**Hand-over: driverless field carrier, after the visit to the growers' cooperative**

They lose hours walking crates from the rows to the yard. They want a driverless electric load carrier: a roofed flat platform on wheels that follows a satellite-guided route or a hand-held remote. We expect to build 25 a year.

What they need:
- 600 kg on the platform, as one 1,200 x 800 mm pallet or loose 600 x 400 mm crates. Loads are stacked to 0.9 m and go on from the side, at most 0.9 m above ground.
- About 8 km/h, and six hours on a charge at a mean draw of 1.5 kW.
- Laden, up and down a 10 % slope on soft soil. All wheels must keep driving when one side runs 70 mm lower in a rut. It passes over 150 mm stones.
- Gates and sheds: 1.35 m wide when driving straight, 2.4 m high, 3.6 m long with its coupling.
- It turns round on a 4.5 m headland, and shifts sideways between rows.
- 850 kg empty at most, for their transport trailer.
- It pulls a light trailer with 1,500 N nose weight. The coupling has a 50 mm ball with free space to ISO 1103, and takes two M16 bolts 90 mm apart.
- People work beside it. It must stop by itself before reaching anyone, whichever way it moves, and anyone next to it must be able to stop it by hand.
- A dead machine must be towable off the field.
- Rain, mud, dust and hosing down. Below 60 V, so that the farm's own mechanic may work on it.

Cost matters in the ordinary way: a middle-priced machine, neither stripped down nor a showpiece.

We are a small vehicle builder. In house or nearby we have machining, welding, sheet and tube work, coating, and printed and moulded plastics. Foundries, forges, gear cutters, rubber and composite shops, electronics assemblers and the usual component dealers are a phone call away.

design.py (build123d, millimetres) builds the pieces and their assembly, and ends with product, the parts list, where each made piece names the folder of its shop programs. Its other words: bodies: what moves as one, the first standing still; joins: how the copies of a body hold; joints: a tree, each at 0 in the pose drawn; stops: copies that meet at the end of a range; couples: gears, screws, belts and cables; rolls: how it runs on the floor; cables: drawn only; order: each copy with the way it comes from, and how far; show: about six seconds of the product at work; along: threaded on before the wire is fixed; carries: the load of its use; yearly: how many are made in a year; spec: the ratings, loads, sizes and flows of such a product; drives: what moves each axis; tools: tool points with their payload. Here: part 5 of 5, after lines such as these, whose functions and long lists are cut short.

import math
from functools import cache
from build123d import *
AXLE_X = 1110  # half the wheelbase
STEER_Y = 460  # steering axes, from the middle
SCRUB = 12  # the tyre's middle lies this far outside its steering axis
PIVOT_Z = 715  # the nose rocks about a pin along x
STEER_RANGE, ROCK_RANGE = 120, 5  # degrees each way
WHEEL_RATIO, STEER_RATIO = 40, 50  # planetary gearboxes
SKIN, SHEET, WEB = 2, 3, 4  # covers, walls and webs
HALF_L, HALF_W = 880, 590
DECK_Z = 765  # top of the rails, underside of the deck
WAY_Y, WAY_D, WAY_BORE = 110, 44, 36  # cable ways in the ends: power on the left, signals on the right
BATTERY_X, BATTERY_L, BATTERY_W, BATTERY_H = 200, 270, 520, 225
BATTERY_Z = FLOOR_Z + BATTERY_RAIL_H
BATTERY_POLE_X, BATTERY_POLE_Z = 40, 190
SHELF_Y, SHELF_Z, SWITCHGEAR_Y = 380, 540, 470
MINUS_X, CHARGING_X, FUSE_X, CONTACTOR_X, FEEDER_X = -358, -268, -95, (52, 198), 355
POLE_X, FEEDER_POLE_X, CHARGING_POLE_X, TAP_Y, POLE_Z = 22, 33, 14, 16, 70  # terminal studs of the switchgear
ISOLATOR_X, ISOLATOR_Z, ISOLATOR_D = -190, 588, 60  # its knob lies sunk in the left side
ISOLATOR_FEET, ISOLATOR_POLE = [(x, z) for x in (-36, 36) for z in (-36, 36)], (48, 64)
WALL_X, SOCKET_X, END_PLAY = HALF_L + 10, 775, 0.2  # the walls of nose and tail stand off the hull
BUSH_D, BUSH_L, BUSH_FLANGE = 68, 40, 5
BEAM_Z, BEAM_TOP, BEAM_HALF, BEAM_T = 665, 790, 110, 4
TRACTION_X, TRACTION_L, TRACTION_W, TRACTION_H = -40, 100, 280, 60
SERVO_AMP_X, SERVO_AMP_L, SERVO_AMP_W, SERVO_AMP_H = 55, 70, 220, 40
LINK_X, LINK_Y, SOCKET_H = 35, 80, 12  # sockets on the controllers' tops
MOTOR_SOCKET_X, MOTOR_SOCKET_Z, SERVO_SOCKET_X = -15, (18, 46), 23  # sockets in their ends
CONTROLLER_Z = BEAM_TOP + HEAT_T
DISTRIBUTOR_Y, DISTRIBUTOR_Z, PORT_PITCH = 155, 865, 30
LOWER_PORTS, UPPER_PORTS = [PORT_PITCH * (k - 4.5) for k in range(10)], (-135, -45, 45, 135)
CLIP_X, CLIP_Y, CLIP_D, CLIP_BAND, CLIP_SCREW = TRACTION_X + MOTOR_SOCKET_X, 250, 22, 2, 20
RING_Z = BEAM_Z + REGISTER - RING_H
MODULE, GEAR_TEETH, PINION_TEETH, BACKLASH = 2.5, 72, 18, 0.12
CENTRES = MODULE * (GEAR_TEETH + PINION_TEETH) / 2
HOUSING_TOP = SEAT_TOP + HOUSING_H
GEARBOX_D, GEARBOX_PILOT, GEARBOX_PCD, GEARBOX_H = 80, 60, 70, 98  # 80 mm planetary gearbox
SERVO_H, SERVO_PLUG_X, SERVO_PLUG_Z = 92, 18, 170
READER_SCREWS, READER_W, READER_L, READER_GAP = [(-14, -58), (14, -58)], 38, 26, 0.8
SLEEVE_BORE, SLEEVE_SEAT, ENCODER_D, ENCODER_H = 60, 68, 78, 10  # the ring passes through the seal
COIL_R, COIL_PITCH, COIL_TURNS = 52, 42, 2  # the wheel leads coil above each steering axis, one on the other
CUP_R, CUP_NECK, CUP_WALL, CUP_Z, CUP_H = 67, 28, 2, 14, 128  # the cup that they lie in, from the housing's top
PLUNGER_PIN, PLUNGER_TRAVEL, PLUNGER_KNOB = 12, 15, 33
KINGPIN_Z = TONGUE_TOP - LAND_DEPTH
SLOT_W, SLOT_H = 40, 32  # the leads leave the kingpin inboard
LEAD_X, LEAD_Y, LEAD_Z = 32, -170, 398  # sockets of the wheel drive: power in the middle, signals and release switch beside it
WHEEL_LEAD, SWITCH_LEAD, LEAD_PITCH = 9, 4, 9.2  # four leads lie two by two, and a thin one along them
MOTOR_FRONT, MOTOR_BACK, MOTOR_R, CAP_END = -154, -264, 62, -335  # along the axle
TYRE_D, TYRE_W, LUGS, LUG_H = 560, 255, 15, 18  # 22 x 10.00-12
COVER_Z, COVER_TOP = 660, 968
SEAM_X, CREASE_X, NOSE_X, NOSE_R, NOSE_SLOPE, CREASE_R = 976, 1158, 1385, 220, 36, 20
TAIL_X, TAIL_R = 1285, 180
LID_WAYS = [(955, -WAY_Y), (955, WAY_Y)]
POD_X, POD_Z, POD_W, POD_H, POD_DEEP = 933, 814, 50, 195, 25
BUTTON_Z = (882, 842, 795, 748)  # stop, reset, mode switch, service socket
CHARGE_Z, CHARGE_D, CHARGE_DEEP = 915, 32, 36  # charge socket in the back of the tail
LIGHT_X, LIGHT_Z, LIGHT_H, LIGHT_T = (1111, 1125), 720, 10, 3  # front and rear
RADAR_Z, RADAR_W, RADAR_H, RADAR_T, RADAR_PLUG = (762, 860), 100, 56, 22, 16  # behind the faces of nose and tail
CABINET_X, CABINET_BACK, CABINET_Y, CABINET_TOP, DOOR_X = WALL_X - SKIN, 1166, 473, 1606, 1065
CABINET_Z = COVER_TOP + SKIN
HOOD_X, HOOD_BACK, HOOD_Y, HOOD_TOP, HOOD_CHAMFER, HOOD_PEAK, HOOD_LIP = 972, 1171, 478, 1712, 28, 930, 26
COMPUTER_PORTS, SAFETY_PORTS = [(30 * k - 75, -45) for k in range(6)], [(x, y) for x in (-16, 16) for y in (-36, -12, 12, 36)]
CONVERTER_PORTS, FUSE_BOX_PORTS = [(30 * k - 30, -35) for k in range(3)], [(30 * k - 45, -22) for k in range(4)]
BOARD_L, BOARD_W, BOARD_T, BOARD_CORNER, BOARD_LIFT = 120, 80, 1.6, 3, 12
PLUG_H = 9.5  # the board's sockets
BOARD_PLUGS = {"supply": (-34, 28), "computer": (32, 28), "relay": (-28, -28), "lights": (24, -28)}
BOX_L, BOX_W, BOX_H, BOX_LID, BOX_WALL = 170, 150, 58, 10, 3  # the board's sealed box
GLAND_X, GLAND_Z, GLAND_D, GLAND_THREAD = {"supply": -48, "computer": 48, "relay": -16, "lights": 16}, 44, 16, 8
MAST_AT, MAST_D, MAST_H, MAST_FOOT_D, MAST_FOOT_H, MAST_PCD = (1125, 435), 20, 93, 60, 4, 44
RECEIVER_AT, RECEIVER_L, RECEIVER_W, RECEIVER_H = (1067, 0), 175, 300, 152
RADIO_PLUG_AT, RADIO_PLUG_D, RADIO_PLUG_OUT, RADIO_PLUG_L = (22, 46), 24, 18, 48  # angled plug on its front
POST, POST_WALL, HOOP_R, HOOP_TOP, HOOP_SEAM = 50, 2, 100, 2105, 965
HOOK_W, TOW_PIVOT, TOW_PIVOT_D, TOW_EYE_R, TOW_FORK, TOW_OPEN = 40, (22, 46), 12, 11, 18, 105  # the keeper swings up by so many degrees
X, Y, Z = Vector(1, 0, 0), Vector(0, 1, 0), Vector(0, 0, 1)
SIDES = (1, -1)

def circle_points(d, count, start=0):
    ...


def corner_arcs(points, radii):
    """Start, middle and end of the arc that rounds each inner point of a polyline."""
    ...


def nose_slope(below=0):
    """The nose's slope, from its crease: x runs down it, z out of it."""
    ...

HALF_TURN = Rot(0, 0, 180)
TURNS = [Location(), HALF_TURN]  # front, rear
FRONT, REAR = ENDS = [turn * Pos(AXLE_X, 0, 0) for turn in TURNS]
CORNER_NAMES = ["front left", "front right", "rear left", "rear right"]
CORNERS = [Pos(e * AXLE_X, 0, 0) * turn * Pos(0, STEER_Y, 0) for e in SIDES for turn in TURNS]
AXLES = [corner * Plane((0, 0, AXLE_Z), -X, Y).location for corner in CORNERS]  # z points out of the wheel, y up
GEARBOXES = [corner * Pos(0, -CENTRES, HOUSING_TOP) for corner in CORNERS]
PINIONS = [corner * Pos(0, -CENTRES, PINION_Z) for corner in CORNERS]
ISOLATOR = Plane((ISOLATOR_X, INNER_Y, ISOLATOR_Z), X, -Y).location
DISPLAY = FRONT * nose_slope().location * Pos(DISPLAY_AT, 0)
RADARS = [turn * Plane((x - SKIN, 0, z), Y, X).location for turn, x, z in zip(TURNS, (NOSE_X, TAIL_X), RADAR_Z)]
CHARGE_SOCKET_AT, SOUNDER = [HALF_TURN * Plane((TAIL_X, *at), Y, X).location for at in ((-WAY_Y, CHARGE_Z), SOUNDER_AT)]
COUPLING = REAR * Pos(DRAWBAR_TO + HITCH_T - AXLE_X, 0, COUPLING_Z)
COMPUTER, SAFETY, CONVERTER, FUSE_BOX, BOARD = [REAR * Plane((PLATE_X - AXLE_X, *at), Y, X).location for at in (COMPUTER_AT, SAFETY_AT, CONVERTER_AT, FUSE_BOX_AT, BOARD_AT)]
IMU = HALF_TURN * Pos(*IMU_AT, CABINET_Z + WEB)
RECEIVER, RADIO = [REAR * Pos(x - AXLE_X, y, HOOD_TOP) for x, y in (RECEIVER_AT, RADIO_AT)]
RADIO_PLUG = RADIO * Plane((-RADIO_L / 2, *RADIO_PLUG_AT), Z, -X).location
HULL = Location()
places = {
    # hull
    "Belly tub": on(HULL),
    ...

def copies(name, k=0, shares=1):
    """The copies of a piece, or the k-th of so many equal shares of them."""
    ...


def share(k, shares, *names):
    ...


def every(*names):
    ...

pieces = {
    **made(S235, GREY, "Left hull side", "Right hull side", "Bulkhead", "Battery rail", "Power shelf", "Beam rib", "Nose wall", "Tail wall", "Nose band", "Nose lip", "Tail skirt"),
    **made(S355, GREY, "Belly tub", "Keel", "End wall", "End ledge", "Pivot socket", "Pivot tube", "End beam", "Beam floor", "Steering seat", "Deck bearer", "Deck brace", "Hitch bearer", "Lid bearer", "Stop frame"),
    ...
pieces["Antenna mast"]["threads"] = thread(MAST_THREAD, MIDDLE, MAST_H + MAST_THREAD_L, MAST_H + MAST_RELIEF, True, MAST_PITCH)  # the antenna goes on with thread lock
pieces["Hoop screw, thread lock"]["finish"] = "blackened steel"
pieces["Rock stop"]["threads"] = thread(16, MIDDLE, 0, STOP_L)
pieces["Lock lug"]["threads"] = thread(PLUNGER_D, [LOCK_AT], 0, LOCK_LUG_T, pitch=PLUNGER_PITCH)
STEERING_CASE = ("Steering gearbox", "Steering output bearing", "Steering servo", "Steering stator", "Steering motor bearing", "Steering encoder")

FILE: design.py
PER_END = ("Pivot tube", "Pivot bush", "Grease nipple", "End beam", "Beam floor", "Beam rib", "Steering seat", "Heat plate", "Traction controller", "Steering controller", "Controller stud", "Controller nut",
           "Distributor", "Distributor screw", "Distributor nut", "Radar", "Radar screw, nylon patch", "Lead cup", "Cup screw, nylon patch", "Lead clip", "Clip stud", "Clip nut",
           "Button pod", "Pod stud", "Pod nut", "Emergency stop body", "Emergency stop head", "Emergency stop contacts", "Reset button", "Reset lens", "Reset contacts", "Mode switch", "Mode contacts",
           "Service socket", "Service terminals", "Slewing outer ring", "Bearing screw, thread lock", "Bearing nipple", "Angle encoder reader", "Reader screw, thread lock",
           "Steering housing", "Housing seal", "Housing screw, thread lock", "Housing dowel", "Housing nipple", *STEERING_CASE, "Gearbox screw, thread lock")
NOSE_ONLY = ("Nose wall", "Stop frame", "Nose band", "Nose lip", "Nose skirt", "Nose top", "Nose floor", "Nose tongue", "Nose hook", "Nose nut", "Nose screw, thread lock",
             "Flap angle", "Front flap", "Flap strip", "Flap screw", "Flap nut", "Display", "Display screw, nylon patch", "Front light")
DRIVE_CASE = ("Wheel gearbox", "Hub taper roller bearing", "Hub seal", "Wheel motor housing", "Wheel motor stator", "Wheel motor bearing", "Wheel brake", "Wheel encoder", "Brake cap", "Brake release", "Release switch")
LEG = ("Slewing inner ring", "Steering seal", "Kingpin", "Kingpin screw, thread lock", "Steering gear", "Gear screw, thread lock", "Steering stop pin", "Clocking pin", "Encoder sleeve", "Angle encoder ring",
       "Collar plate", "Collar ring", "Leg plate", "Leg channel", "Leg rib", "Lock lug", "Index plunger body", "Lead clamp", "Drive screw, thread lock", *DRIVE_CASE)
WHEEL = ("Wheel output flange", "Wheel hub", "Hub screw, thread lock", "Wheel stud", "Wheel nut", "Rim", "Tyre valve", "Tyre")
END_BODIES = ["nose", "hull"]

bodies = {"hull": ["Belly tub-1"], "nose": share(0, 2, *PER_END) + every(*NOSE_ONLY), "tow keeper": copies("Tow keeper")}
# The ground rocks the nose, and so keeps both front tyres on it.
joints = [{"name": "rock", "type": "hinge", "on": "hull", "moves": "nose", "at": [AXLE_X, 0, PIVOT_Z], "axis": X, "range": [-ROCK_RANGE, ROCK_RANGE], "holds_by": "load"},
          {"name": "tow keeper", "type": "hinge", "on": "hull", "moves": "tow keeper", "at": (COUPLING * Pos(TOW_PIVOT[0], 0, TOW_PIVOT[1])).position, "axis": Y, "range": [0, TOW_OPEN],
           "holds_by": ["Tow coupling-1", "Tow keeper-1"]}]
couples, drives = [], []
for k, corner in enumerate(CORNER_NAMES):
    leg, wheel, rotor, steer, pinion, servo, lock = (f"{corner} {name}" for name in ("leg", "wheel", "rotor", "steering", "pinion", "servo rotor", "towing lock"))
    n = k + 1
    bodies |= {leg: share(k, 4, *LEG), wheel: share(k, 4, *WHEEL), rotor: share(k, 4, "Wheel motor rotor"), servo: share(k, 4, "Steering rotor"),
               pinion: share(k, 4, "Steering shaft", "Steering pinion", "Pinion set screw, thread lock"), lock: share(k, 4, "Index plunger pin")}
    joints += [
        {"name": steer, "type": "hinge", "on": END_BODIES[k // 2], "moves": leg, "at": CORNERS[k].position + RING_Z * Z, "axis": Z, "range": [-STEER_RANGE, STEER_RANGE]},
        {"name": pinion, "type": "hinge", "on": END_BODIES[k // 2], "moves": pinion, "at": GEARBOXES[k].position, "axis": Z},
        {"name": servo, "type": "hinge", "on": END_BODIES[k // 2], "moves": servo, "at": GEARBOXES[k].position + GEARBOX_H * Z, "axis": Z},
        {"name": wheel, "type": "hinge", "on": leg, "moves": wheel, "at": (AXLES[k] * Pos(0, 0, SCRUB)).position, "axis": Y},
        {"name": rotor, "type": "hinge", "on": leg, "moves": rotor, "at": (AXLES[k] * Pos(0, 0, MOTOR_FRONT)).position, "axis": Y},
        {"name": lock, "type": "slide", "on": leg, "moves": lock, "at": places["Index plunger pin"][k].position, "axis": Z, "range": [0, PLUNGER_TRAVEL],
         "holds_by": [f"Index plunger body-{n}", f"Index plunger pin-{n}"]},
    ]
    couples += [
        {"follows": pinion, "drive": steer, "ratio": -GEAR_TEETH / PINION_TEETH, "between": [f"Steering pinion-{n}", f"Steering gear-{n}"]},
        {"follows": servo, "drive": pinion, "ratio": STEER_RATIO, "between": [f"Steering rotor-{n}", f"Steering shaft-{n}"], "unit": True},
        {"follows": rotor, "drive": wheel, "ratio": WHEEL_RATIO, "between": [f"Wheel motor rotor-{n}", f"Wheel output flange-{n}"], "unit": True},
    ]
    drives += [  # steering: 1.27 N m x 200 x 0.8, limited to 300; wheels: 8 N m x 40 x 0.92, 75 rpm is 8 km/h
        {"joint": steer, "by": [f"Steering stator-{n}", f"Steering rotor-{n}"], "rated": 200, "peak": 300, "speed": 60},
        {"joint": wheel, "by": [f"Wheel motor stator-{n}", f"Wheel motor rotor-{n}"], "rated": 290, "peak": 450, "speed": 450, "brake": True},
    ]


# ---------------------------------------------------------------- joins; the welds are MIG fillets and stitches, TIG on the covers
def joined(how, one, other):
    """Joins each copy of the more numerous piece to its share's copy of the other."""
    a, b = (name if isinstance(name, list) else copies(name) for name in (one, other))
    count = max(len(a), len(b))
    return [[a[k * len(a) // count], b[k * len(b) // count], how] for k in range(count)]


def crossed(how, one, other):
    return [[a, b, how] for a in copies(one) for b in copies(other)]


HULL_SIDES, END_WALLS, POD_SKINS = ["Left hull side-1", "Right hull side-1"], ["Nose wall-1", "Tail wall-1"], ["Nose band-1", "Tail skirt-1"]
# Weld nuts are projection welded and the standoffs stud welded; of the short seams where three sheets meet only the main pair is named
WELDS = [
    (HULL_SIDES, "Belly tub"), ("Bulkhead", "Belly tub"), ("Keel", "Belly tub"), ("Keel", "Bulkhead"), ("Keel", "End wall"), ("End wall", "Belly tub"), ("Pivot socket", "End wall"), ("Keel", "Pivot socket"),
    ("Battery rail", "Belly tub"), ("Power shelf", "Bulkhead"), ("Power shelf", "Left hull side"), ("Side rail", HULL_SIDES), ("Rail cap", every("Side rail") + every("Side rail")[::-1]), ("End ledge", "End wall"),
    ("Keel", "End ledge"), (copies("Deck bearer")[:2], "Bulkhead"), ("Rail weld nut", "Battery rail"), ("Ledge weld nut", "End ledge"), ("Stop frame", "Nose wall"),
    ("Deck brace", copies("Deck bearer")[:2]), ("Deck brace", "End ledge"),
    ("Hitch bearer", ["End beam-2"]), ("Hitch bearer", ["Beam floor-2"]), ("Hitch bearer", "Tail wall"), ("Hitch bearer", "Tail skirt"),
    ("End beam", "Beam floor"), ("Steering seat", "End beam"), ("Steering seat", "Beam floor"), ("Pivot tube", "End beam"), ("Beam rib", "End beam"), ("Beam rib", "Beam floor"),
    (END_WALLS, "Beam floor"), (END_WALLS, "Beam rib"), (END_WALLS, "Pivot tube"),
    ("Nose band", "Nose wall"), ("Nose lip", "Nose band"), ("Tail skirt", "Tail wall"), ("Tail skirt", ["Beam floor-2"]), ("Lid bearer", "Tail wall"), ("Lid bearer", "Tail skirt"),
    ("Nose top", "Nose skirt"), ("Nose floor", "Nose skirt"), ("Flap angle", "Nose floor"), ("Nose hook", "Nose floor"), ("Nose tongue", ["Nose top-1", "Nose skirt-1"]),
    ("Leg plate", "Collar plate"), ("Leg channel", "Leg plate"), ("Leg channel", "Collar plate"), ("Collar ring", "Collar plate"), ("Leg rib", "Collar plate"), ("Lock lug", copies("Leg rib")[::2]),
    ("Cabinet floor", "Cabinet body"), ("Plate standoff", "Cabinet body"), ("Cabinet top", "Cabinet body"), ("Hood wall", "Cabinet top"), ("Hood top", "Hood wall"),
    ("Hoop arch", "Hoop foot"), ("Hoop sleeve", "Hoop foot"), ("Cross rail", "Hoop arch"), ("Rail cleat", every("Roof rail") + every("Roof rail")[::-1]), ("Roof rib", "Roof"), ("Roof bow", "Roof"),
    ("Drawbar flange", "Drawbar"), ("Hitch plate", "Drawbar"), ("Cross bar", "Drawbar"),
]
PRESSED = [
    ("Encoder sleeve", "Steering gear"), ("Clocking pin", "Steering gear"), ("Housing dowel", "Steering seat"), ("Housing seal", "Steering housing"),
    # the wheel studs bite with a knurl, and the bus bar comes fixed to its base; both are drawn plain
    ("Wheel stud", "Wheel hub"), ("Bus bar", "Bus bar base"),
    # rubber that is stretched on or buttoned in; the air holds the tyre's beads on their seats
    ("Rock bumper", "Rock stop"), ("Steering seal", "Kingpin"), ("Tyre", "Rim"), ("Tyre valve", "Rim"), ("Hull grommet", "End wall"), ("Cabinet grommet", "Cabinet floor"), ("Edge trim", "Bulkhead"),
    # self-clinching nuts and studs; their clinch rings and flush heads are not drawn
    ("Door nut", "Cabinet body"), ("Roof nut", "Roof"), ("Rib nut", "Roof rib"), ("Nose nut", ["Beam floor-1"]), ("Tab nut", "Tail wall"), ("Pod stud", POD_SKINS),
    ("Controller stud", "End beam"), ("Clip stud", "End beam"), ("Switchgear stud", "Power shelf"), ("Isolator stud", "Left hull side"),
    ("Unit stud", "Mounting plate"), ("Inertial unit stud", "Cabinet floor"), ("Hood stud", "Hood top"),
]
joins = [
    *[join for pair in WELDS for join in joined("weld", *pair)],
    *crossed("weld", "Bulkhead", "Left hull side"), *crossed("weld", "Bulkhead", "Right hull side"),
    *crossed("weld", "End wall", "Side rail"), *crossed("weld", "Deck bearer", "Side rail"), *crossed("weld", "Battery rail", "Bulkhead"),
    *[join for pair in PRESSED for join in joined("press", *pair)],
    *[join for name in ("Post rivet nut", "Arch rivet nut", "Cleat rivet nut") for join in joined("crimp", name, "Hoop arch")],
    # Retaining compound holds the pivot pins, their bushes (which cure on a spare pin, and so in line), the steering's stop pins and the encoder rings; the lights have their own adhesive.
    *joined("glue", "Pivot pin", "Pivot socket"), *joined("glue", "Pivot bush", "Pivot tube"), *joined("glue", "Steering stop pin", "Steering gear"),
    *joined("glue", "Angle encoder ring", "Encoder sleeve"), *joined("glue", "Front light", "Nose skirt"), *joined("glue", "Rear light", "Tail skirt"),
]


# ---------------------------------------------------------------- order of assembly
def put(what, way=None, travel=100, **more):
    step = {"put": copies(what) if isinstance(what, str) and what[0] != "@" else [what] if isinstance(what, str) else what, **more}
    return step if way is None else {**step, "from": way, "travel": travel}


def led(what, *moves):
    return {**put(what), "path": list(moves)}


def group(name, *steps):
    return {"group": name, "steps": list(steps)}


def prepared(base, way, travel, *fittings):
    """A piece that gets its fittings (copies, the way they come from) on the bench, and then goes to its place."""
    return [group(f"prepared {base}", put([base]), *[put(what, side) for what, side in fittings]), put(f"@prepared {base}", way, travel)]


def end_frame_steps(e):
    """The beam of nose (0) or tail (1), with its wall, cover band and button pods. Its steering seats are milled after the last of these is welded."""
    out, here = SIDES[e] * X, lambda *names: share(e, 2, *names)
    pod_studs = [(copies("Pod stud", 2 * e + k, 4), SIDES[e] * s * Y) for k, s in enumerate(SIDES)]
    steps = [put(here("End beam")), put(here("Controller stud", "Clip stud"), -Z), put(here("Steering seat"), -Z), put(here("Pivot tube"), -out, 400),
             *prepared(f"Beam floor-{e + 1}", -Z, 100, (("Nose nut", "Hitch bearer")[e], Z)), put(here("Beam rib"), Z, 200),
             *prepared(END_WALLS[e], -out, 100, (("Stop frame", "Tab nut")[e], out))]
    steps += [*prepared("Nose band-1", Z, 400, *pod_studs), put("Nose lip", out)] if e == 0 else [*prepared("Tail skirt-1", out, 500, *pod_studs), put("Lid bearer", Z)]
    steps += [put(copies("Pivot bush", 2 * e, 4), -out), led(copies("Pivot bush", 2 * e + 1, 4), out * (BUSH_L + 2), Z * 300), led(here("Grease nipple"), Z * 80, out * 60, Z * 200)]
    for k in (2 * e, 2 * e + 1):
        side, mine = SIDES[e] * SIDES[k % 2] * Y, lambda *names: share(k, 4, *names)
        steps += [
            group(f"pod {k + 1}", put(mine("Button pod")),
                  *[put(mine(*names), side) for names in (("Emergency stop body", "Emergency stop head"), ("Reset button", "Reset lens"), ("Mode switch", "Service socket"))],
                  put(mine("Emergency stop contacts", "Reset contacts", "Mode contacts", "Service terminals"), -side)),
            led(f"@pod {k + 1}", -side * 40, out * 130, Z * 300), led(mine("Pod nut"), -side * 90, Z * 30, out * 100, Z * 300),
        ]
    return steps + [put(here("Distributor screw"), -out), put(here("Distributor"), out, 40), put(here("Distributor nut"), out, 40), put(here("Housing dowel"), Z, 300), put(here("Housing nipple"), -Z)]


def corner_steps(k):
    out, name, mine = SIDES[k % 2] * Y, CORNER_NAMES[k], lambda *names: share(k, 4, *names)
    ahead, set_screw_way = SIDES[k // 2] * X, Plane(PINIONS[k]).x_dir
    cup_way = [Z * 70, -ahead * 100, -ahead * 30 - out * 40, -out * 95] * (k // 2)  # in the tail, round the lid bearer
    return [
        put(mine("Slewing outer ring", "Slewing inner ring"), -Z), put(mine("Bearing screw, thread lock"), -Z), led(mine("Bearing nipple"), -out * 20, -Z * 100),
        group(f"{name} leg", put(mine("Collar plate")), put(mine("Leg plate"), -Z), put(mine("Leg channel"), -out), put(mine("Leg rib"), Z), put(mine("Lock lug"), Z), put(mine("Collar ring"), Z),
              put(mine("Index plunger body", "Index plunger pin"), -Z), put(mine("Lead clamp"), Z), put(mine("Kingpin"), Z), put(mine("Steering seal"), Z)),
        put(f"@{name} leg", -Z), put(mine("Kingpin screw, thread lock"), -Z),
        group(f"{name} gear", put(mine("Steering gear")), put(mine("Steering stop pin", "Clocking pin"), -Z), put(mine("Encoder sleeve"), Z), put(mine("Angle encoder ring"), Z)),
        led(f"@{name} gear", Z * 170, -out * 160, Z * 250), led(mine("Gear screw, thread lock"), Z * 100, -out * 125, Z * 250),
        group(f"{name} steering drive", put(mine("Steering housing")), put(mine("Housing seal"), Z), put(mine("Angle encoder reader"), Z), put(mine("Reader screw, thread lock"), Z),
              group(f"{name} gear motor", put(mine(*STEERING_CASE, "Steering rotor", "Steering shaft")), put(mine("Steering pinion"), -Z), put(mine("Pinion set screw, thread lock"), set_screw_way)),
              put(f"@{name} gear motor", Z), put(mine("Gearbox screw, thread lock"), -Z)),
        led(f"@{name} steering drive", Z * 140, -out * 165, Z * 250), put(mine("Housing screw, thread lock"), Z, 350),
        led(mine("Lead cup"), *cup_way, Z * 250), put(mine("Cup screw, nylon patch"), Z, 350),
        led(mine(*DRIVE_CASE, "Wheel output flange", "Wheel motor rotor"), -out * 235, -Z * 110, ahead * 400), put(mine("Drive screw, thread lock"), out, 250),
        group(f"{name} hub", put(mine("Wheel hub")), put(mine("Wheel stud"), -out)), put(f"@{name} hub", out), put(mine("Hub screw, thread lock"), out),
    ]


def wheel_steps(k):
    out, name, mine = SIDES[k % 2] * Y, CORNER_NAMES[k], lambda *names: share(k, 4, *names)
    return [group(f"{name} wheel", put(mine("Rim")), put(mine("Tyre valve"), out), put(mine("Tyre"), out, 250)), put(f"@{name} wheel", out, 300), put(mine("Wheel nut"), out)]


def at_both_ends(name, travel=100):
    return [put(copies(name, e, 2), SIDES[e] * X, travel) for e in (0, 1)]


def through_door(name):
    return [led(copies(name)[k::2], Z * 40, -s * Y * 60, -X * 350) for k, s in enumerate(SIDES)]


def hoop_steps(e):
    mine = lambda *names: share(e, 2, *names)
    return [put(mine("Hoop arch")), put(mine("Cross rail"), X), put(mine("Hoop foot"), -Z), put(mine("Hoop sleeve"), -Z), put(mine("Arch rivet nut"), -Z),
            *[put(copies(name, 2 * e + k, 4), side * SIDES[e] * s * Y) for name, side in (("Post rivet nut", 1), ("Cleat rivet nut", -1)) for k, s in enumerate(SIDES)]]


def mount_steps(e):
    out, mine = SIDES[e] * X, lambda name, k: copies(name, 2 * e + k, 4)
    return [group(f"end {e + 1}", *end_frame_steps(e)), put(copies("Pivot pin", e, 2), out, 200), led(mine("Pin keeper", 0), -out * 30, Z * 100), led(mine("Keeper screw, thread lock", 0), -out * 40, Z * 100),
            put(f"@end {e + 1}", out, 400), put(mine("Pin keeper", 1), Z, 350), led(mine("Keeper screw, thread lock", 1), out * 24, Z * 350)]


# End frames and collar plates are milled after their last weld. Each weldment is coated after its clinched and welded fasteners are set, and before anything else is fitted to it.
# The cables are laid as the units go in, the lead clamps pushed in over them from inboard, and the tyres levered over their rims; the steps show straight moves only
order = [
    # hull
    put("Belly tub"), put("Bulkhead", Z, 400), *prepared("Left hull side-1", Y, 100, ("Isolator stud", Y)), put("Right hull side", -Y), *at_both_ends("End wall"), *at_both_ends("Pivot socket", 150),
    put("Keel", Z, 400), *[step for k, rail in enumerate(copies("Battery rail")) for step in prepared(rail, Z, 400, (copies("Rail weld nut", k, 2), -Z))],
    group("shelf", put("Power shelf"), put("Switchgear stud", -Z)), led("@shelf", -Y * 20, Z * 300), put("Side rail", Z), *at_both_ends("Rail cap"), put("Deck bearer", Z), put("Deck brace", Z),
    *[step for k, ledge in enumerate(copies("End ledge")) for step in prepared(ledge, Z, 100, (copies("Ledge weld nut", k, 2), -Z))], *at_both_ends("Hull grommet"), *at_both_ends("Edge trim", 40),
    # ends
    *[step for k, stop in enumerate(copies("Rock stop")) for step in prepared(stop, X, 100, (copies("Rock bumper", k, 2), -X))], led("Stop screw, thread lock", -X * 150, Z * 100),
    led("Lock bolt", X * 150, Z * 100), put("Lock spacer", -X),
    *mount_steps(0), *mount_steps(1), *[led([copy], -X * 40, -s * Y * 60, Z * 300) for copy, s in zip(copies("Lock nut"), SIDES)],
    *[step for k in range(4) for step in corner_steps(k)],
    put("Heat plate", Z, 300), put("Traction controller", Z, 300), put("Steering controller", Z, 300), put("Controller nut", Z, 300), put("Lead clip", Z, 300), put("Clip nut", Z, 300),
    # hitch
    group("hitch", put("Drawbar"), put("Drawbar flange", Z), put("Hitch plate", -X), put("Cross bar", Z), put(every("Tow coupling", "Tow ball", "Tow keeper", "Pull ring"), -X), put("Coupling bolt", -X, 200),
          led("Coupling nut", X * 23, Z * 100)),
    put("@hitch", -Z), put("Drawbar bolt", -Z), put("Drawbar nut", Z, 350),
    # supply
    led("Battery isolator", -Y * 60, Z * 300), led("Isolator nut", -Y * 100, Z * 300),
    led(every("Bus bar", "Bus bar base"), Z * 20, X * 30, Z * 300), led("Feeder fuses", Z * 20, -X * 30, Z * 300), led("Contactor", Z * 20, X * 10, Z * 300), put(every("Main fuse", "Charge contactor"), Z, 300),
    put("Switchgear nut", Z, 300), put("Battery", Z, 400), put("Battery screw, thread lock", Z, 400),
    # cabinet
    put("Charge socket", -X), led("Charge socket nut", X * 45, Z * 100), led("Charge socket switch", X * 25, Z * 100), put("Sounder", -X), led("Sounder terminals", X * 20, Z * 100),
    led(["Radar-2"], X * 10, Z * 200), put(copies("Radar screw, nylon patch", 1, 2), -X), put("Tail lid", Z), put("Rear light", -X, 200),
    group("cabinet", put("Cabinet body"), *[led(copies("Door nut", k, 2), X * 20, -s * Y * 60, -X * 100) for k, s in enumerate(SIDES)], put("Plate standoff", -X, 350),
          *prepared("Cabinet floor-1", -Z, 100, ("Inertial unit stud", -Z)), put("Cabinet top", Z), put("Hood wall", Z), *prepared("Hood top-1", Z, 100, ("Hood stud", -Z)), put("Cabinet grommet", -Z)),
    put("@cabinet", Z), *through_door("Cabinet screw, thread lock"), put("Tab screw, thread lock", X),
    led("Inertial unit", Z * 20, -X * 200), put("Inertial unit nut", Z, 20),
    group("plate", put("Mounting plate"), put("Unit stud", X), put(every("Computer", "Safety relay", "DC converter", "Fuse box", "Board box"), -X), put("Unit nut", -X, 150),
          put("Cable gland", -Z), put("Relay board", -X), put("Board screw, thread lock", -X), put("Board box lid", -X), put("Box screw, thread lock", -X)),
    put("@plate", -X, 300), put("Plate screw, thread lock", -X, 300), put("Tail hatch", -X, 320), *through_door("Hatch screw, thread lock"),
    put("Cabinet door", -X, 150), put("Door screw, thread lock", -X),
    put(every("GNSS receiver", "Radio receiver", "Radio plug", "Antenna mast"), Z), put("Hood nut", Z, 200), put("GNSS antenna", Z),
    # wheels, nose cover, deck and canopy
    *[step for k in range(4) for step in wheel_steps(k)],
    group("nose cover", put("Nose skirt"), put("Nose floor", -Z), put("Nose hook", Z), put("Nose top", Z), put("Flap angle", -Z), put("Nose tongue", -X), put("Display", nose_slope().z_dir), put("Display screw, nylon patch", -nose_slope().z_dir, 40),
          put(["Radar-1"], -X), put(copies("Radar screw, nylon patch", 0, 2), X), put("Front light", X, 300), put("Front flap", X), put("Flap strip", X), put("Flap screw", X), put("Flap nut", -X)),
    put("@nose cover", X, 450), put("Nose screw, thread lock", -Z), put("Deck", Z), put("Deck screw, thread lock", Z),
    group("front hoop", *hoop_steps(0)), group("rear hoop", *hoop_steps(1)), put("@front hoop", Z, 300), put("@rear hoop", Z, 1000),
    *[led(copies("Hoop screw, thread lock", e, 2), Z * 100, -s * X * 200) for e, s in enumerate(SIDES)],
    *[step for k, s in enumerate(SIDES) for step in (
        group(f"roof rail {k + 1}", put(copies("Roof rail", k, 2)), put([f"Rail cleat-{k + 1}", f"Rail cleat-{4 - k}"], -s * Y)), put(f"@roof rail {k + 1}", -s * Y),
        put(copies("Cleat screw, thread lock", k, 4) + copies("Cleat screw, thread lock", 3 - k, 4), -s * Y))],
    group("roof", put("Roof"), put("Roof nut", Z, 20), put("Roof bow", X, 900),
          *[step for e, rib in enumerate(copies("Roof rib")) for step in prepared(rib, SIDES[e] * X, 100, (copies("Rib nut", e, 2), -SIDES[e] * X))]),
    put("@roof", Z, 200), put("Roof screw, thread lock", -Z), put("Roof spacer", Z, 200), *at_both_ends("Rib screw, thread lock"),
]

# ---------------------------------------------------------------- cables
# 48 V rail: two batteries in parallel (51.2 V, 150 A each, 25 mm2) > 250 A fuse > two contactors in series (70 mm2 links) > for each end a 150 A fuse with a 25 mm2 feeder to the traction
#   controller, and a 40 A fuse with a 6 mm2 feeder to the steering controller, whose 6 mm2 return goes to the traction controller's second minus stud.
#   The returns meet on the bus bar and pass the isolator. The rail floats: the frame carries no current. Terminals wear rubber boots, and the looms are tied every 200 mm; neither is drawn
#   Each traction controller (2 x 100 A, set to draw 115 A at most) drives two wheel motors (58 A rated, 90 A peak), each by three 16 mm2 cores, and their brakes and encoders by a fourth lead.
#   It passes CAN and the delayed torque-off on to the steering controller (2 x 30 A, set to draw 35 A at most), which has a lead to each servo (11 A rated, 17 A peak), its encoder and its angle reader.
# 48 V, ahead of the contactors: the fuse's 10 A tap goes to the converter, and its 40 A tap through the charge contactor to the charge socket.
# Charging: the charger feeds that contactor's coil through the two pilot poles, so the power poles are dead without it. The plug also presses the socket's switch, whose six cores go to the
#   rear distributor: its NO contact wakes the batteries with the mode switches at "off", and each of its two NC contacts opens one stop channel.
# 24 V rail: converter (15 A) > fuse box. 5 A: computer (2 A), which feeds inertial unit, GNSS receiver, radio, and by the distributors both radars (0.2 A each), the display, the pods' lamps
#   and, from a switched output, the sounder (0.1 A). 3 A: safety relay and both contactor coils (1.2 A). 7.5 A: the four brakes (1.25 A each), through the safety relay.
#   7.5 A: relay board (1.6 A), which switches both lights (0.8 and 0.7 A, each behind a resettable fuse) and gives the safety relay the computer's enable.
# Stop circuit, in two channels: four stop buttons, four brake release switches, two radars and the charge socket's switch, each with two contacts and a lead of its own to a distributor's port,
#   in series through both distributors and the trunk > safety relay; the radio's stop contacts have their own lead to it.
#   At once the relay cuts the brakes' supply and the wheels' torque, by a lead to each traction controller, and the springs stop the vehicle within a second. The steering holds its angles
#   meanwhile: its torque-off and both contactor coils (0.5 A each) drop 1.5 s later. The amber buttons reset it.
# Obstacles: the radar that faces the way of travel has the computer slow down from 6 m, and opens the stop circuit at 3 m; from 2.2 m/s down a 10 % slope the vehicle stands in 1.4 m.
#   Sounder and lights warn for 2 s before each start. Nothing watches the flanks, so it crabs and spins only in "remote".
# Towing: each leg of a dead vehicle is turned straight by hand until its plunger snaps into the seat, then the four brake releases are latched open. They keep the stop circuit open until
#   they are closed again; a plunger that is left in stalls its servo (1.5 kN on the pin) in the start check, which swings each leg by 2 degrees.
# The batteries report by CAN to the rear distributor. Their wake loop runs through the four mode switches: without a charger, "off" at any of them opens both batteries' outputs.
BEND = 3.4  # radius of a cable's bends, in diameters
RED_LEAD, GREY_LEAD, LINK_D = "red rubber", "grey rubber", 14.5
STUD_Z, LANE_Z, CROSSING_Z, LOOP_Z = SHELF_Z + POLE_Z, 630, 660, 692
PORT_X, RISER_X = WALL_X + SHEET + 28, LID_WAYS[0][0]
TERMINAL_X, TERMINAL_Z = AXLE_X + TRACTION_X - TRACTION_L / 2 - 12, CONTROLLER_Z + 30
# The wheel leads take the steering by bending: 120 degrees wind their coil in to a radius of 45 (5 diameters) or out to 61, and twist them by 25 degrees a metre, of the 180 that they are made for.
LEAD_R, COIL_STEP, COIL_CORNER = 36, 45, COIL_R / math.cos(math.pi / 8)
COIL_START = [(0, 6.5, 690), (45, 13, 726), (90, 24, 749), (135, 37, 764), (180, 49, 773), (225, COIL_CORNER, 780)]  # angle, radius and height of the corners by which a lead fans out into it
LINK_Z = CONTROLLER_Z + 100
POD_BACK = HALF_W - POD_DEEP - SHEET - 44
RADAR_WAYS = [[(1085, -200, 912), (1195, -120, 875), (1260, -60, 790)], [(1050, -30, 905), (1170, -20, 905)]]  # with slack in the nose, as for the light


def run(frame, *points, body="hull"):
    return [(body, (frame * Pos(*point)).position) for point in points]


def cable(d, corners, finish="black rubber", radii=None):
    """Straight runs between the corners, with round bends."""
    points = [point for _, point in corners]
    ways = [(b - a).normalized() for a, b in zip(points, points[1:])]
    through = [[corners[0][0], points[0], ways[0]]]
    for k, (start, _, end) in enumerate(corner_arcs(points, radii or [BEND * d] * len(points))):
        through += [[corners[k + 1][0], start, ways[k]], [corners[k + 1][0], end, ways[k + 1]]]
    return {"d": d, "finish": finish, "through": through + [[corners[-1][0], points[-1], ways[-1]]]}


def beside(corners, radii, offset):
    """Corners and radii of a lead that starts at offset from the middle of its bundle, and keeps its place in it."""
    points = [point for _, point in corners]
    ways = [(b - a).normalized() for a, b in zip(points, points[1:])]
    offsets, own = [offset], []
    for a, b, r in zip(ways, ways[1:], radii):
        own.append(r - offset.dot((b - a * a.dot(b)).normalized()))
        offsets.append(offset - a * (offset.dot(a + b) / a.dot(a + b)))
        offset = offsets[-1] - b * offsets[-1].dot(b)
    return [(body, point + shift) for (body, point), shift in zip(corners, [*offsets, offset])], own


def stud(x, rise=LOOP_Z, y=0):
    return run(HULL, (x, SWITCHGEAR_Y + y, STUD_Z), (x, SWITCHGEAR_Y + y, rise))


def isolator(side, rise):
    (high, deep), x = ISOLATOR_POLE, side * POLE_X
    return run(ISOLATOR, (x, high, deep), (x, rise - ISOLATOR_Z, deep))


def out_of_hull(e, side, lane, u, v, x=RISER_X):
    """From a lane along one wall, through the bulkhead and a grommet, into nose (0) or tail (1)."""
    s, y = SIDES[e], side * (WAY_Y + u)
    return run(HULL, (s * 520, side * lane, LANE_Z), (s * 720, y, PIVOT_Z + v)) + run(HULL, (s * x, y, PIVOT_Z + v), body=END_BODIES[e])


def from_stud(x, e, lane, u, v, riser=RISER_X, y=0):
    return stud(x, CROSSING_Z, y) + run(HULL, (x + SIDES[e] * 15, lane, CROSSING_Z), (x + SIDES[e] * 80, lane, LANE_Z)) + out_of_hull(e, 1, lane, u, v, riser)


def port(e, y, x=975, upper=False):
    z = DISTRIBUTOR_Z + PORT_PITCH * (upper - 0.5)
    return run(TURNS[e], (PORT_X, y, z), (x, y, z), body=END_BODIES[e])


def plug(unit, x, y, z, loop):
    """A socket on the mounting plate, and the corner in front of it."""
    return run(unit, (x, y, z), (x, y, loop))


def computer(k):
    return plug(COMPUTER, *COMPUTER_PORTS[k], 75, 130 + 12 * k)


def safety(k):
    return plug(SAFETY, *SAFETY_PORTS[k], 103, 140 + 10 * k)


def converter(k):
    return plug(CONVERTER, *CONVERTER_PORTS[k], 50, 85 + 10 * k)


def fuse_box(k):
    return plug(FUSE_BOX, *FUSE_BOX_PORTS[k], 42, 80 + 12 * k)


def terminal(e, y, x):
    """A terminal on the side of a traction controller that faces the wall, and the corner in front of it."""
    return run(TURNS[e], (TERMINAL_X, y, TERMINAL_Z), (x, y, TERMINAL_Z), body=END_BODIES[e])


def steering_socket(e, y, rise=LINK_Z):
    return run(ENDS[e], (SERVO_AMP_X, y, CONTROLLER_Z + SERVO_AMP_H + SOCKET_H), (SERVO_AMP_X, y, rise), body=END_BODIES[e])


def board(name, *loop):
    """From a socket of the board through its gland, and to the corner in front of the box."""
    x, below = GLAND_X[name], -BOX_W / 2 - 50
    inside = plug(BOARD, *BOARD_PLUGS[name], BOARD_LIFT + BOARD_T + PLUG_H, GLAND_Z)
    return inside + run(BOARD, (x, 20 - BOX_W / 2, GLAND_Z), *[(x, below, z) for z in (GLAND_Z, *loop)])


def riser(side, u, x):
    """The corner above one of the cabinet's grommets."""
    return run(HULL, (-x, side * (WAY_Y + u), CABINET_Z + 70))


def supply_cables():
    found, pole_y, pole_z = [], BATTERY_W / 2 + 20, BATTERY_Z + BATTERY_POLE_Z
    for s in SIDES:
        for sign, finish in ((1, RED_LEAD), (-1, "black rubber")):
            x, high = s * BATTERY_X + sign * BATTERY_POLE_X, LOOP_Z - 12 * sign
            end = stud(FUSE_X - POLE_X, high) if sign > 0 else isolator(1, high)
            found.append(cable(10, run(HULL, (x, pole_y, pole_z), (x, pole_y + 45, pole_z), (x, pole_y + 60, high)) + end[::-1], finish))
    for a, b in zip((FUSE_X, *CONTACTOR_X), (*[x - POLE_X for x in CONTACTOR_X], FEEDER_X - FEEDER_POLE_X)):
        found.append(cable(LINK_D, stud(a + POLE_X, CROSSING_Z) + stud(b, CROSSING_Z)[::-1], RED_LEAD))
    found.append(cable(LINK_D, stud(MINUS_X + 2 * POLE_X, LOOP_Z) + isolator(-1, LOOP_Z)[::-1]))
    for e, s in enumerate(SIDES):
        for x, sign, finish in ((FEEDER_X + (1 - e) * FEEDER_POLE_X, 1, RED_LEAD), (MINUS_X + (1 - 3 * e) * POLE_X, -1, "black rubber")):
            found.append(cable(10, from_stud(x, e, 400 + 6 * sign, 6 * sign, 0, 965) + terminal(e, sign * 20, 965)[::-1], finish))
        over = run(HULL, (s * 985, WAY_Y - 13, LINK_Z - 15), body=END_BODIES[e])
        found.append(cable(7, from_stud(FEEDER_X + s * FEEDER_POLE_X / 2, e, 418, -13, -5.5, 985, TAP_Y) + over + steering_socket(e, 0, LINK_Z - 15)[::-1], RED_LEAD))
    socket = lambda x, y, z: run(HULL, (-x, WAY_Y + y, CHARGE_Z + z), (CHARGE_DEEP - TAIL_X, WAY_Y + y, CHARGE_Z + z))
    found.append(cable(7, stud(FUSE_X, CROSSING_Z, TAP_Y) + stud(CHARGING_X + CHARGING_POLE_X, CROSSING_Z)[::-1], RED_LEAD))
    found.append(cable(5, from_stud(CHARGING_X, 1, 345, 14, -5, 975, -TAP_Y) + run(HULL, (-975, WAY_Y + 14, CHARGE_Z + 8)) + socket(1100, 0, 8), GREY_LEAD))  # pilot poles to the coil
    found.append(cable(6, port(1, -105, 940) + run(HULL, (-965, 75, CHARGE_Z + 15), (-1170, 135, CHARGE_Z + 15)) + socket(1215, 0, -24), "yellow rubber"))  # switch
    for k, (sign, finish) in enumerate(((1, RED_LEAD), (-1, "black rubber"))):
        charging, tap = ((CHARGING_X - CHARGING_POLE_X, (FUSE_X, -TAP_Y)), (MINUS_X - POLE_X, (MINUS_X, 0)))[k]
        found.append(cable(7, from_stud(charging, 1, 379 + 4 * sign, 5 * sign, -10, 985) + socket(985, 5 * sign, 0), finish))
        found.append(cable(5, from_stud(tap[0], 1, 366 + 3 * sign, 9 * sign, 9, 950, tap[1]) + riser(1, 9 * sign, 950) + converter(k)[::-1], finish))
        found.append(cable(5, from_stud(CONTACTOR_X[k], 1, 354 + 3 * sign, 3 * sign, 11, 946, -22) + riser(1, 3 * sign, 946) + safety(1 + k)[::-1], GREY_LEAD))
    return found


def radio_cables():
    """Side by side from the plug, over the hood's edge and in under it."""
    middle = run(RADIO_PLUG, *[(0, y, RADIO_PLUG_OUT) for y in (RADIO_PLUG_L, RADIO_PLUG_L + 50)])
    middle += run(HULL, (18 - HOOD_PEAK, -10, HOOD_TOP + 14), (18 - HOOD_PEAK, -35, HOOD_TOP - 60), (20 - RECEIVER_AT[0], -35, HOOD_TOP - 70), (20 - RECEIVER_AT[0], -35, CABINET_TOP - 60))
    return [cable(6, beside(middle, [0] * len(middle), X * 3.2 * s)[0] + end[::-1], GREY_LEAD) for s, end in zip(SIDES, (safety(7), computer(5)))]


def signal_cables():
    data_y, data_z, inner, outer = -BATTERY_W / 2 - 12, BATTERY_Z + BATTERY_POLE_Z, BATTERY_X - BATTERY_POLE_X, BATTERY_X + BATTERY_POLE_X
    down = lambda u, x, y: riser(-1, u, x) + run(HULL, (-x, -WAY_Y - u, COVER_TOP - 40)) + port(1, y, 990)[::-1]
    coax_z, coax_y = HOOD_TOP + 35, RECEIVER_W / 2 + 14
    return [
        cable(6, run(HULL, (inner, data_y, data_z), (inner, -320, data_z), (-inner, -320, data_z), (-inner, data_y, data_z)), GREY_LEAD),
        cable(6, run(HULL, (-outer, data_y, data_z), (-outer, -380, data_z)) + out_of_hull(1, -1, 380, 8, 6, 948) + port(1, 105, 948)[::-1], GREY_LEAD),
        cable(10, port(1, 45, 965) + out_of_hull(1, -1, 420, -3, 0, 965)[::-1] + out_of_hull(0, -1, 420, 0, 0, 965) + port(0, -45, 965)[::-1], GREY_LEAD),  # trunk
        cable(8, computer(0) + down(-5, 962, -15), GREY_LEAD),
        cable(8, safety(0) + down(5, 962, 75), "yellow rubber"),
        cable(6, board("lights") + down(-6, 949, -45), GREY_LEAD),
        cable(8, converter(2) + fuse_box(3)[::-1]),
        cable(6, fuse_box(2) + computer(1)[::-1]),
        cable(7, fuse_box(1) + safety(6)[::-1]),
        cable(6, fuse_box(0) + board("supply", 110)[::-1]),
        cable(6, board("relay", 195) + safety(3)[::-1], GREY_LEAD),
        # brake supply and torque-off, to the rear and to the front
        cable(6, safety(4) + riser(-1, 3, 951) + run(HULL, (-951, -WAY_Y - 3, COVER_TOP - 70)) + terminal(1, 80, 980)[::-1], "yellow rubber"),
        cable(6, safety(5) + riser(-1, 10, 952) + out_of_hull(1, -1, 400, 10, -5, 952)[::-1] + out_of_hull(0, -1, 400, 10, -5, 980) + terminal(0, 80, 980)[::-1], "yellow rubber"),
        cable(6, board("computer", 160) + computer(2)[::-1], GREY_LEAD),
        cable(6, run(IMU, (0, 0, 34), (0, 0, 70), (150, 40, 70)) + computer(3)[::-1], GREY_LEAD),
        cable(7, run(RECEIVER, (0, 0, -16), (0, 0, -150)) + computer(4)[::-1], GREY_LEAD),
        *[cable(5, run(antenna, (-36, 0, 0), (-36, 0, coax_z - HOOD_TOP - MAST_H)) + run(RECEIVER, (30, s * (coax_y + 80), 35), (30, s * coax_y, 35))) for antenna, s in zip(places["GNSS antenna"], SIDES)],
        cable(5, port(1, 45, 1000, True) + run(HALF_TURN, (1060, 60, CHARGE_Z)) + run(SOUNDER, (0, 0, -120), (0, 0, -SKIN - 44)), GREY_LEAD),
        cable(6, port(0, -15, 950) + run(HULL, (990, -30, 900), (1085, -185, 935), (1150, -40, 920), (1215, -110, 895), body="nose") + run(DISPLAY, (0, -110, -64), (0, 0, -64), (0, 0, -38), body="nose"), GREY_LEAD),
    ]


def end_cables(e):
    body, tip = END_BODIES[e], (NOSE_X, TAIL_X)[e]
    here = lambda *points: run(TURNS[e], *points, body=body)
    slack = [(1085, 185, 935)] * (e == 0)  # the nose cover comes off far enough to unplug it
    found = [
        cable(8, port(e, -75, 950) + terminal(e, -80, 980)[::-1], GREY_LEAD),
        cable(5, port(e, 15, 950) + here((990, 20, 900), *slack, (1180, 30, 900), (1262, 10, 790), (1262, 0, LIGHT_Z), (tip, 0, LIGHT_Z))),
        cable(6, port(e, -45, 990, True) + here(*RADAR_WAYS[e]) + run(RADARS[e], *[(0, 0, -RADAR_T - RADAR_PLUG - z) for z in (25, 0)], body=body), "yellow rubber"),
    ]
    for s in SIDES:
        link = run(ENDS[e], *[(TRACTION_X + LINK_X, s * LINK_Y, z) for z in (CONTROLLER_Z + TRACTION_H + SOCKET_H, LINK_Z)], body=body)
        found.append(cable(7, link + steering_socket(e, s * LINK_Y)[::-1], "black rubber" if s > 0 else GREY_LEAD))  # minus; CAN and torque-off
        found.append(cable(6, port(e, s * 135, 942) + here((POD_X + 10, s * 400, BUTTON_Z[0]), (POD_X + 10, s * POD_BACK, BUTTON_Z[0])), "yellow rubber"))
        for k, (high, low) in enumerate(zip(BUTTON_Z, BUTTON_Z[1:])):
            x = POD_X - 10 * SIDES[k % 2]
            found.append(cable(4, here((x, s * POD_BACK, high), (x, s * (POD_BACK - 22), high), (x, s * (POD_BACK - 22), low), (x, s * POD_BACK, low)), GREY_LEAD))
    return found


def corner_points(k, *points, body=None):
    """Points in the end's frame, given for its left side."""
    s = SIDES[k // 2] * SIDES[k % 2]
    return run(ENDS[k // 2], *[(x, s * y, z) for x, y, z in points], body=body or END_BODIES[k // 2])


def coil(k, angle, out=0):
    """Corners of a lead that starts at this angle about the steering axis, fans out, coils up the cup, and leaves it toward the wall."""
    turn, r, z = COIL_START[-1]
    steps = (COIL_TURNS * 360 + 540 - angle - turn) // COIL_STEP
    corners = COIL_START + [(turn + n * COIL_STEP, r, z + n * COIL_PITCH * COIL_STEP / 360) for n in range(1, steps + 1)]
    return corner_points(k, *[(x, STEER_Y + y, z) for a, r, z in corners for x, y in circle_points(2 * (r + out), 1, angle + a)])


def flowing(d, corners, finish, elbow):
    """A wheel lead, whose bends are as wide as its corners allow; elbow is their radius in the leg."""
    points = [point for _, point in corners]
    spans = [b - a for a, b in zip(points, points[1:])]
    turns = [0, *[math.tan(math.radians(a.get_angle(b)) / 2) for a, b in zip(spans, spans[1:])], 0]
    widest = [0.98 * span.length / (a + b) for span, a, b in zip(spans, turns, turns[1:])]
    return cable(d, corners, finish, [min(a, b, COIL_R if body in END_BODIES else elbow) for a, b, (body, _) in zip(widest, widest[1:], corners[1:])])


def wheel_cables(k):
    """Up the leg, through its clamp, up the steering axis, round the coil and through the clip: three phases, the lead of brake and encoder, and that of the release switch."""
    e, leg, half, found = k // 2, f"{CORNER_NAMES[k]} leg", LEAD_PITCH / 2, []
    side, mirror = SIDES[e] * SIDES[k % 2], -SIDES[e] * SIDES[k % 2]  # the side of its end that it is on, and the way that the drive's x points there
    slot_z, clip_z = KINGPIN_Z + SLOT_H / 2, BEAM_TOP + CLIP_BAND + CLIP_D / 2

    def in_leg(x, y, socket):
        """From a socket to the axis, at x and y from the middle of the bundle."""
        u = socket * mirror
        branch = [(u, LEAD_Y, LEAD_Z), (u, LEAD_Y, LEAD_Z + 40), (u / 3, LEAD_Y + 1.6 * y, LEAD_Z + 100), (x, LEAD_Y + y, LEAD_Z + 140)] if socket else [(x, LEAD_Y + y, LEAD_Z)]
        return corner_points(k, *[(u, STEER_Y + v, z) for u, v, z in (*branch, (x, LEAD_Y + y, slot_z - y), (x, y, slot_z - y))], body=leg)

    def to_clip(start, x, z):
        """From the coil's last corner, at x and z from the middle of the bundle."""
        return corner_points(k, (x - CUP_R - 10, STEER_Y - 50, start[-1][1].Z), (CLIP_X + x, CLIP_Y + 35, clip_z + z), (CLIP_X + x, CLIP_Y - 25, clip_z + z))

    for angle, x, z in ((45, -half, half), (135, half, half), (225, -half, -half), (315, half, -half)):
        (u, v), = circle_points(LEAD_PITCH * math.sqrt(2), 1, angle)
        signal = v > 0 and u * mirror > 0
        start, at = in_leg(u, v, LEAD_X * signal) + coil(k, angle), (0, MOTOR_SOCKET_Z[1]) if signal else (x, MOTOR_SOCKET_Z[0] + z)
        socket = corner_points(k, *[(CLIP_X + at[0], TRACTION_W / 2 + y, CONTROLLER_Z + at[1]) for y in (40, 14)])
        found.append(flowing(WHEEL_LEAD, start + to_clip(start, x, z) + socket, GREY_LEAD if signal else "orange rubber", LEAD_R - v))
    start = in_leg(0, LEAD_PITCH, -LEAD_X) + coil(k, 90, SWITCH_LEAD)
    end = corner_points(k, (CLIP_X - 20, 195, clip_z + 15), (-150, 165, DISTRIBUTOR_Z + 5)) + port(e, side * UPPER_PORTS[-1], 945, True)[::-1]
    return found + [flowing(SWITCH_LEAD, start + to_clip(start, -LEAD_PITCH, 0) + end, "yellow rubber", LEAD_R - LEAD_PITCH)]


def steering_cables(k):
    here, amp_y, amp_z = lambda *points: corner_points(k, *points), SERVO_AMP_W / 2 + 10, CONTROLLER_Z + 24
    power_x, reader_x = SERVO_AMP_X - SERVO_SOCKET_X, SERVO_AMP_X + SERVO_SOCKET_X
    servo_y, servo_z = STEER_Y - CENTRES - GEARBOX_D / 2 - 14, HOUSING_TOP + SERVO_PLUG_Z
    reader_y, reader_z = STEER_Y - ENCODER_D / 2 - READER_GAP - READER_L / 2, HOUSING_TOP + ENCODER_H / 2
    return [
        cable(7, here((power_x, amp_y, amp_z), (power_x, 175, amp_z), (-SERVO_PLUG_X, 235, servo_z), (-SERVO_PLUG_X, servo_y, servo_z)), "orange rubber"),
        cable(6, here((SERVO_AMP_X, amp_y, amp_z), (SERVO_AMP_X, 185, amp_z), (SERVO_PLUG_X, 245, servo_z), (SERVO_PLUG_X, servo_y, servo_z)), GREY_LEAD),
        cable(5, here((reader_x, amp_y, amp_z), (reader_x, reader_y, amp_z), (reader_x, reader_y, reader_z), (READER_W / 2, reader_y, reader_z)), GREY_LEAD),
    ]


cables = supply_cables() + radio_cables() + signal_cables() + end_cables(0) + end_cables(1) + [lead for k in range(4) for lead in wheel_cables(k) + steering_cables(k)]

# ---------------------------------------------------------------- the whole
STEERINGS = [f"{corner} steering" for corner in CORNER_NAMES]
SPIN = round(math.degrees(math.atan2(AXLE_X, STEER_Y)))  # the wheels' angle for turning on the spot

product = {
    "name": "MULA agricultural wheeled platform vehicle",
    "yearly": 25,
    "pieces": pieces,
    "bodies": bodies,
    "joins": joins,
    "joints": joints,
    "stops": [{"joint": "rock", "at": s * ROCK_RANGE, "between": ["Stop frame-1", "Rock bumper-1"]} for s in SIDES],
    "couples": couples,
    "drives": drives,
    "rolls": {"along": X, "wheels": [[f"{corner} wheel", f"Tyre-{k + 1}"] for k, corner in enumerate(CORNER_NAMES)]},
    "tools": [{"on": "Deck-1", "at": [0, 0, DECK_Z + SHEET], "payload_kg": 600}],
    "carries": [{"on": ["Deck-1"], "newtons": 5900}],
    "cables": cables,
    "order": order,
    "show": [
        {"light": True, "seconds": 0.3},
        {"move": {"roll": 900}, "seconds": 1.6},
        {"move": dict(zip(STEERINGS, (28, 20, -28, -20))), "seconds": 0.7},
        {"move": dict(zip(STEERINGS, (-SPIN, SPIN, SPIN, -SPIN))), "seconds": 1},
        {"move": dict(zip(STEERINGS, (90, 90, 90, 90))), "seconds": 1.2},
        {"move": dict(zip(STEERINGS, (0, 0, 0, 0))), "seconds": 0.9},
        {"move": {"roll": 0}, "seconds": 1.4},
    ],
    "spec": {"grams": 650000, "size": [None, 2 * (STEER_Y + SCRUB) + TYRE_W, HOOP_TOP], "volts": 48, "watts": 1500, "run_hours": 6, "use": "vehicle, outdoor", "mates": [["Hitch plate-1", "holes 90"]],
             "loads": [{"on": "Tow ball-1", "newtons": 1500, "way": -Z}]},  # a trailer's nose weight
}
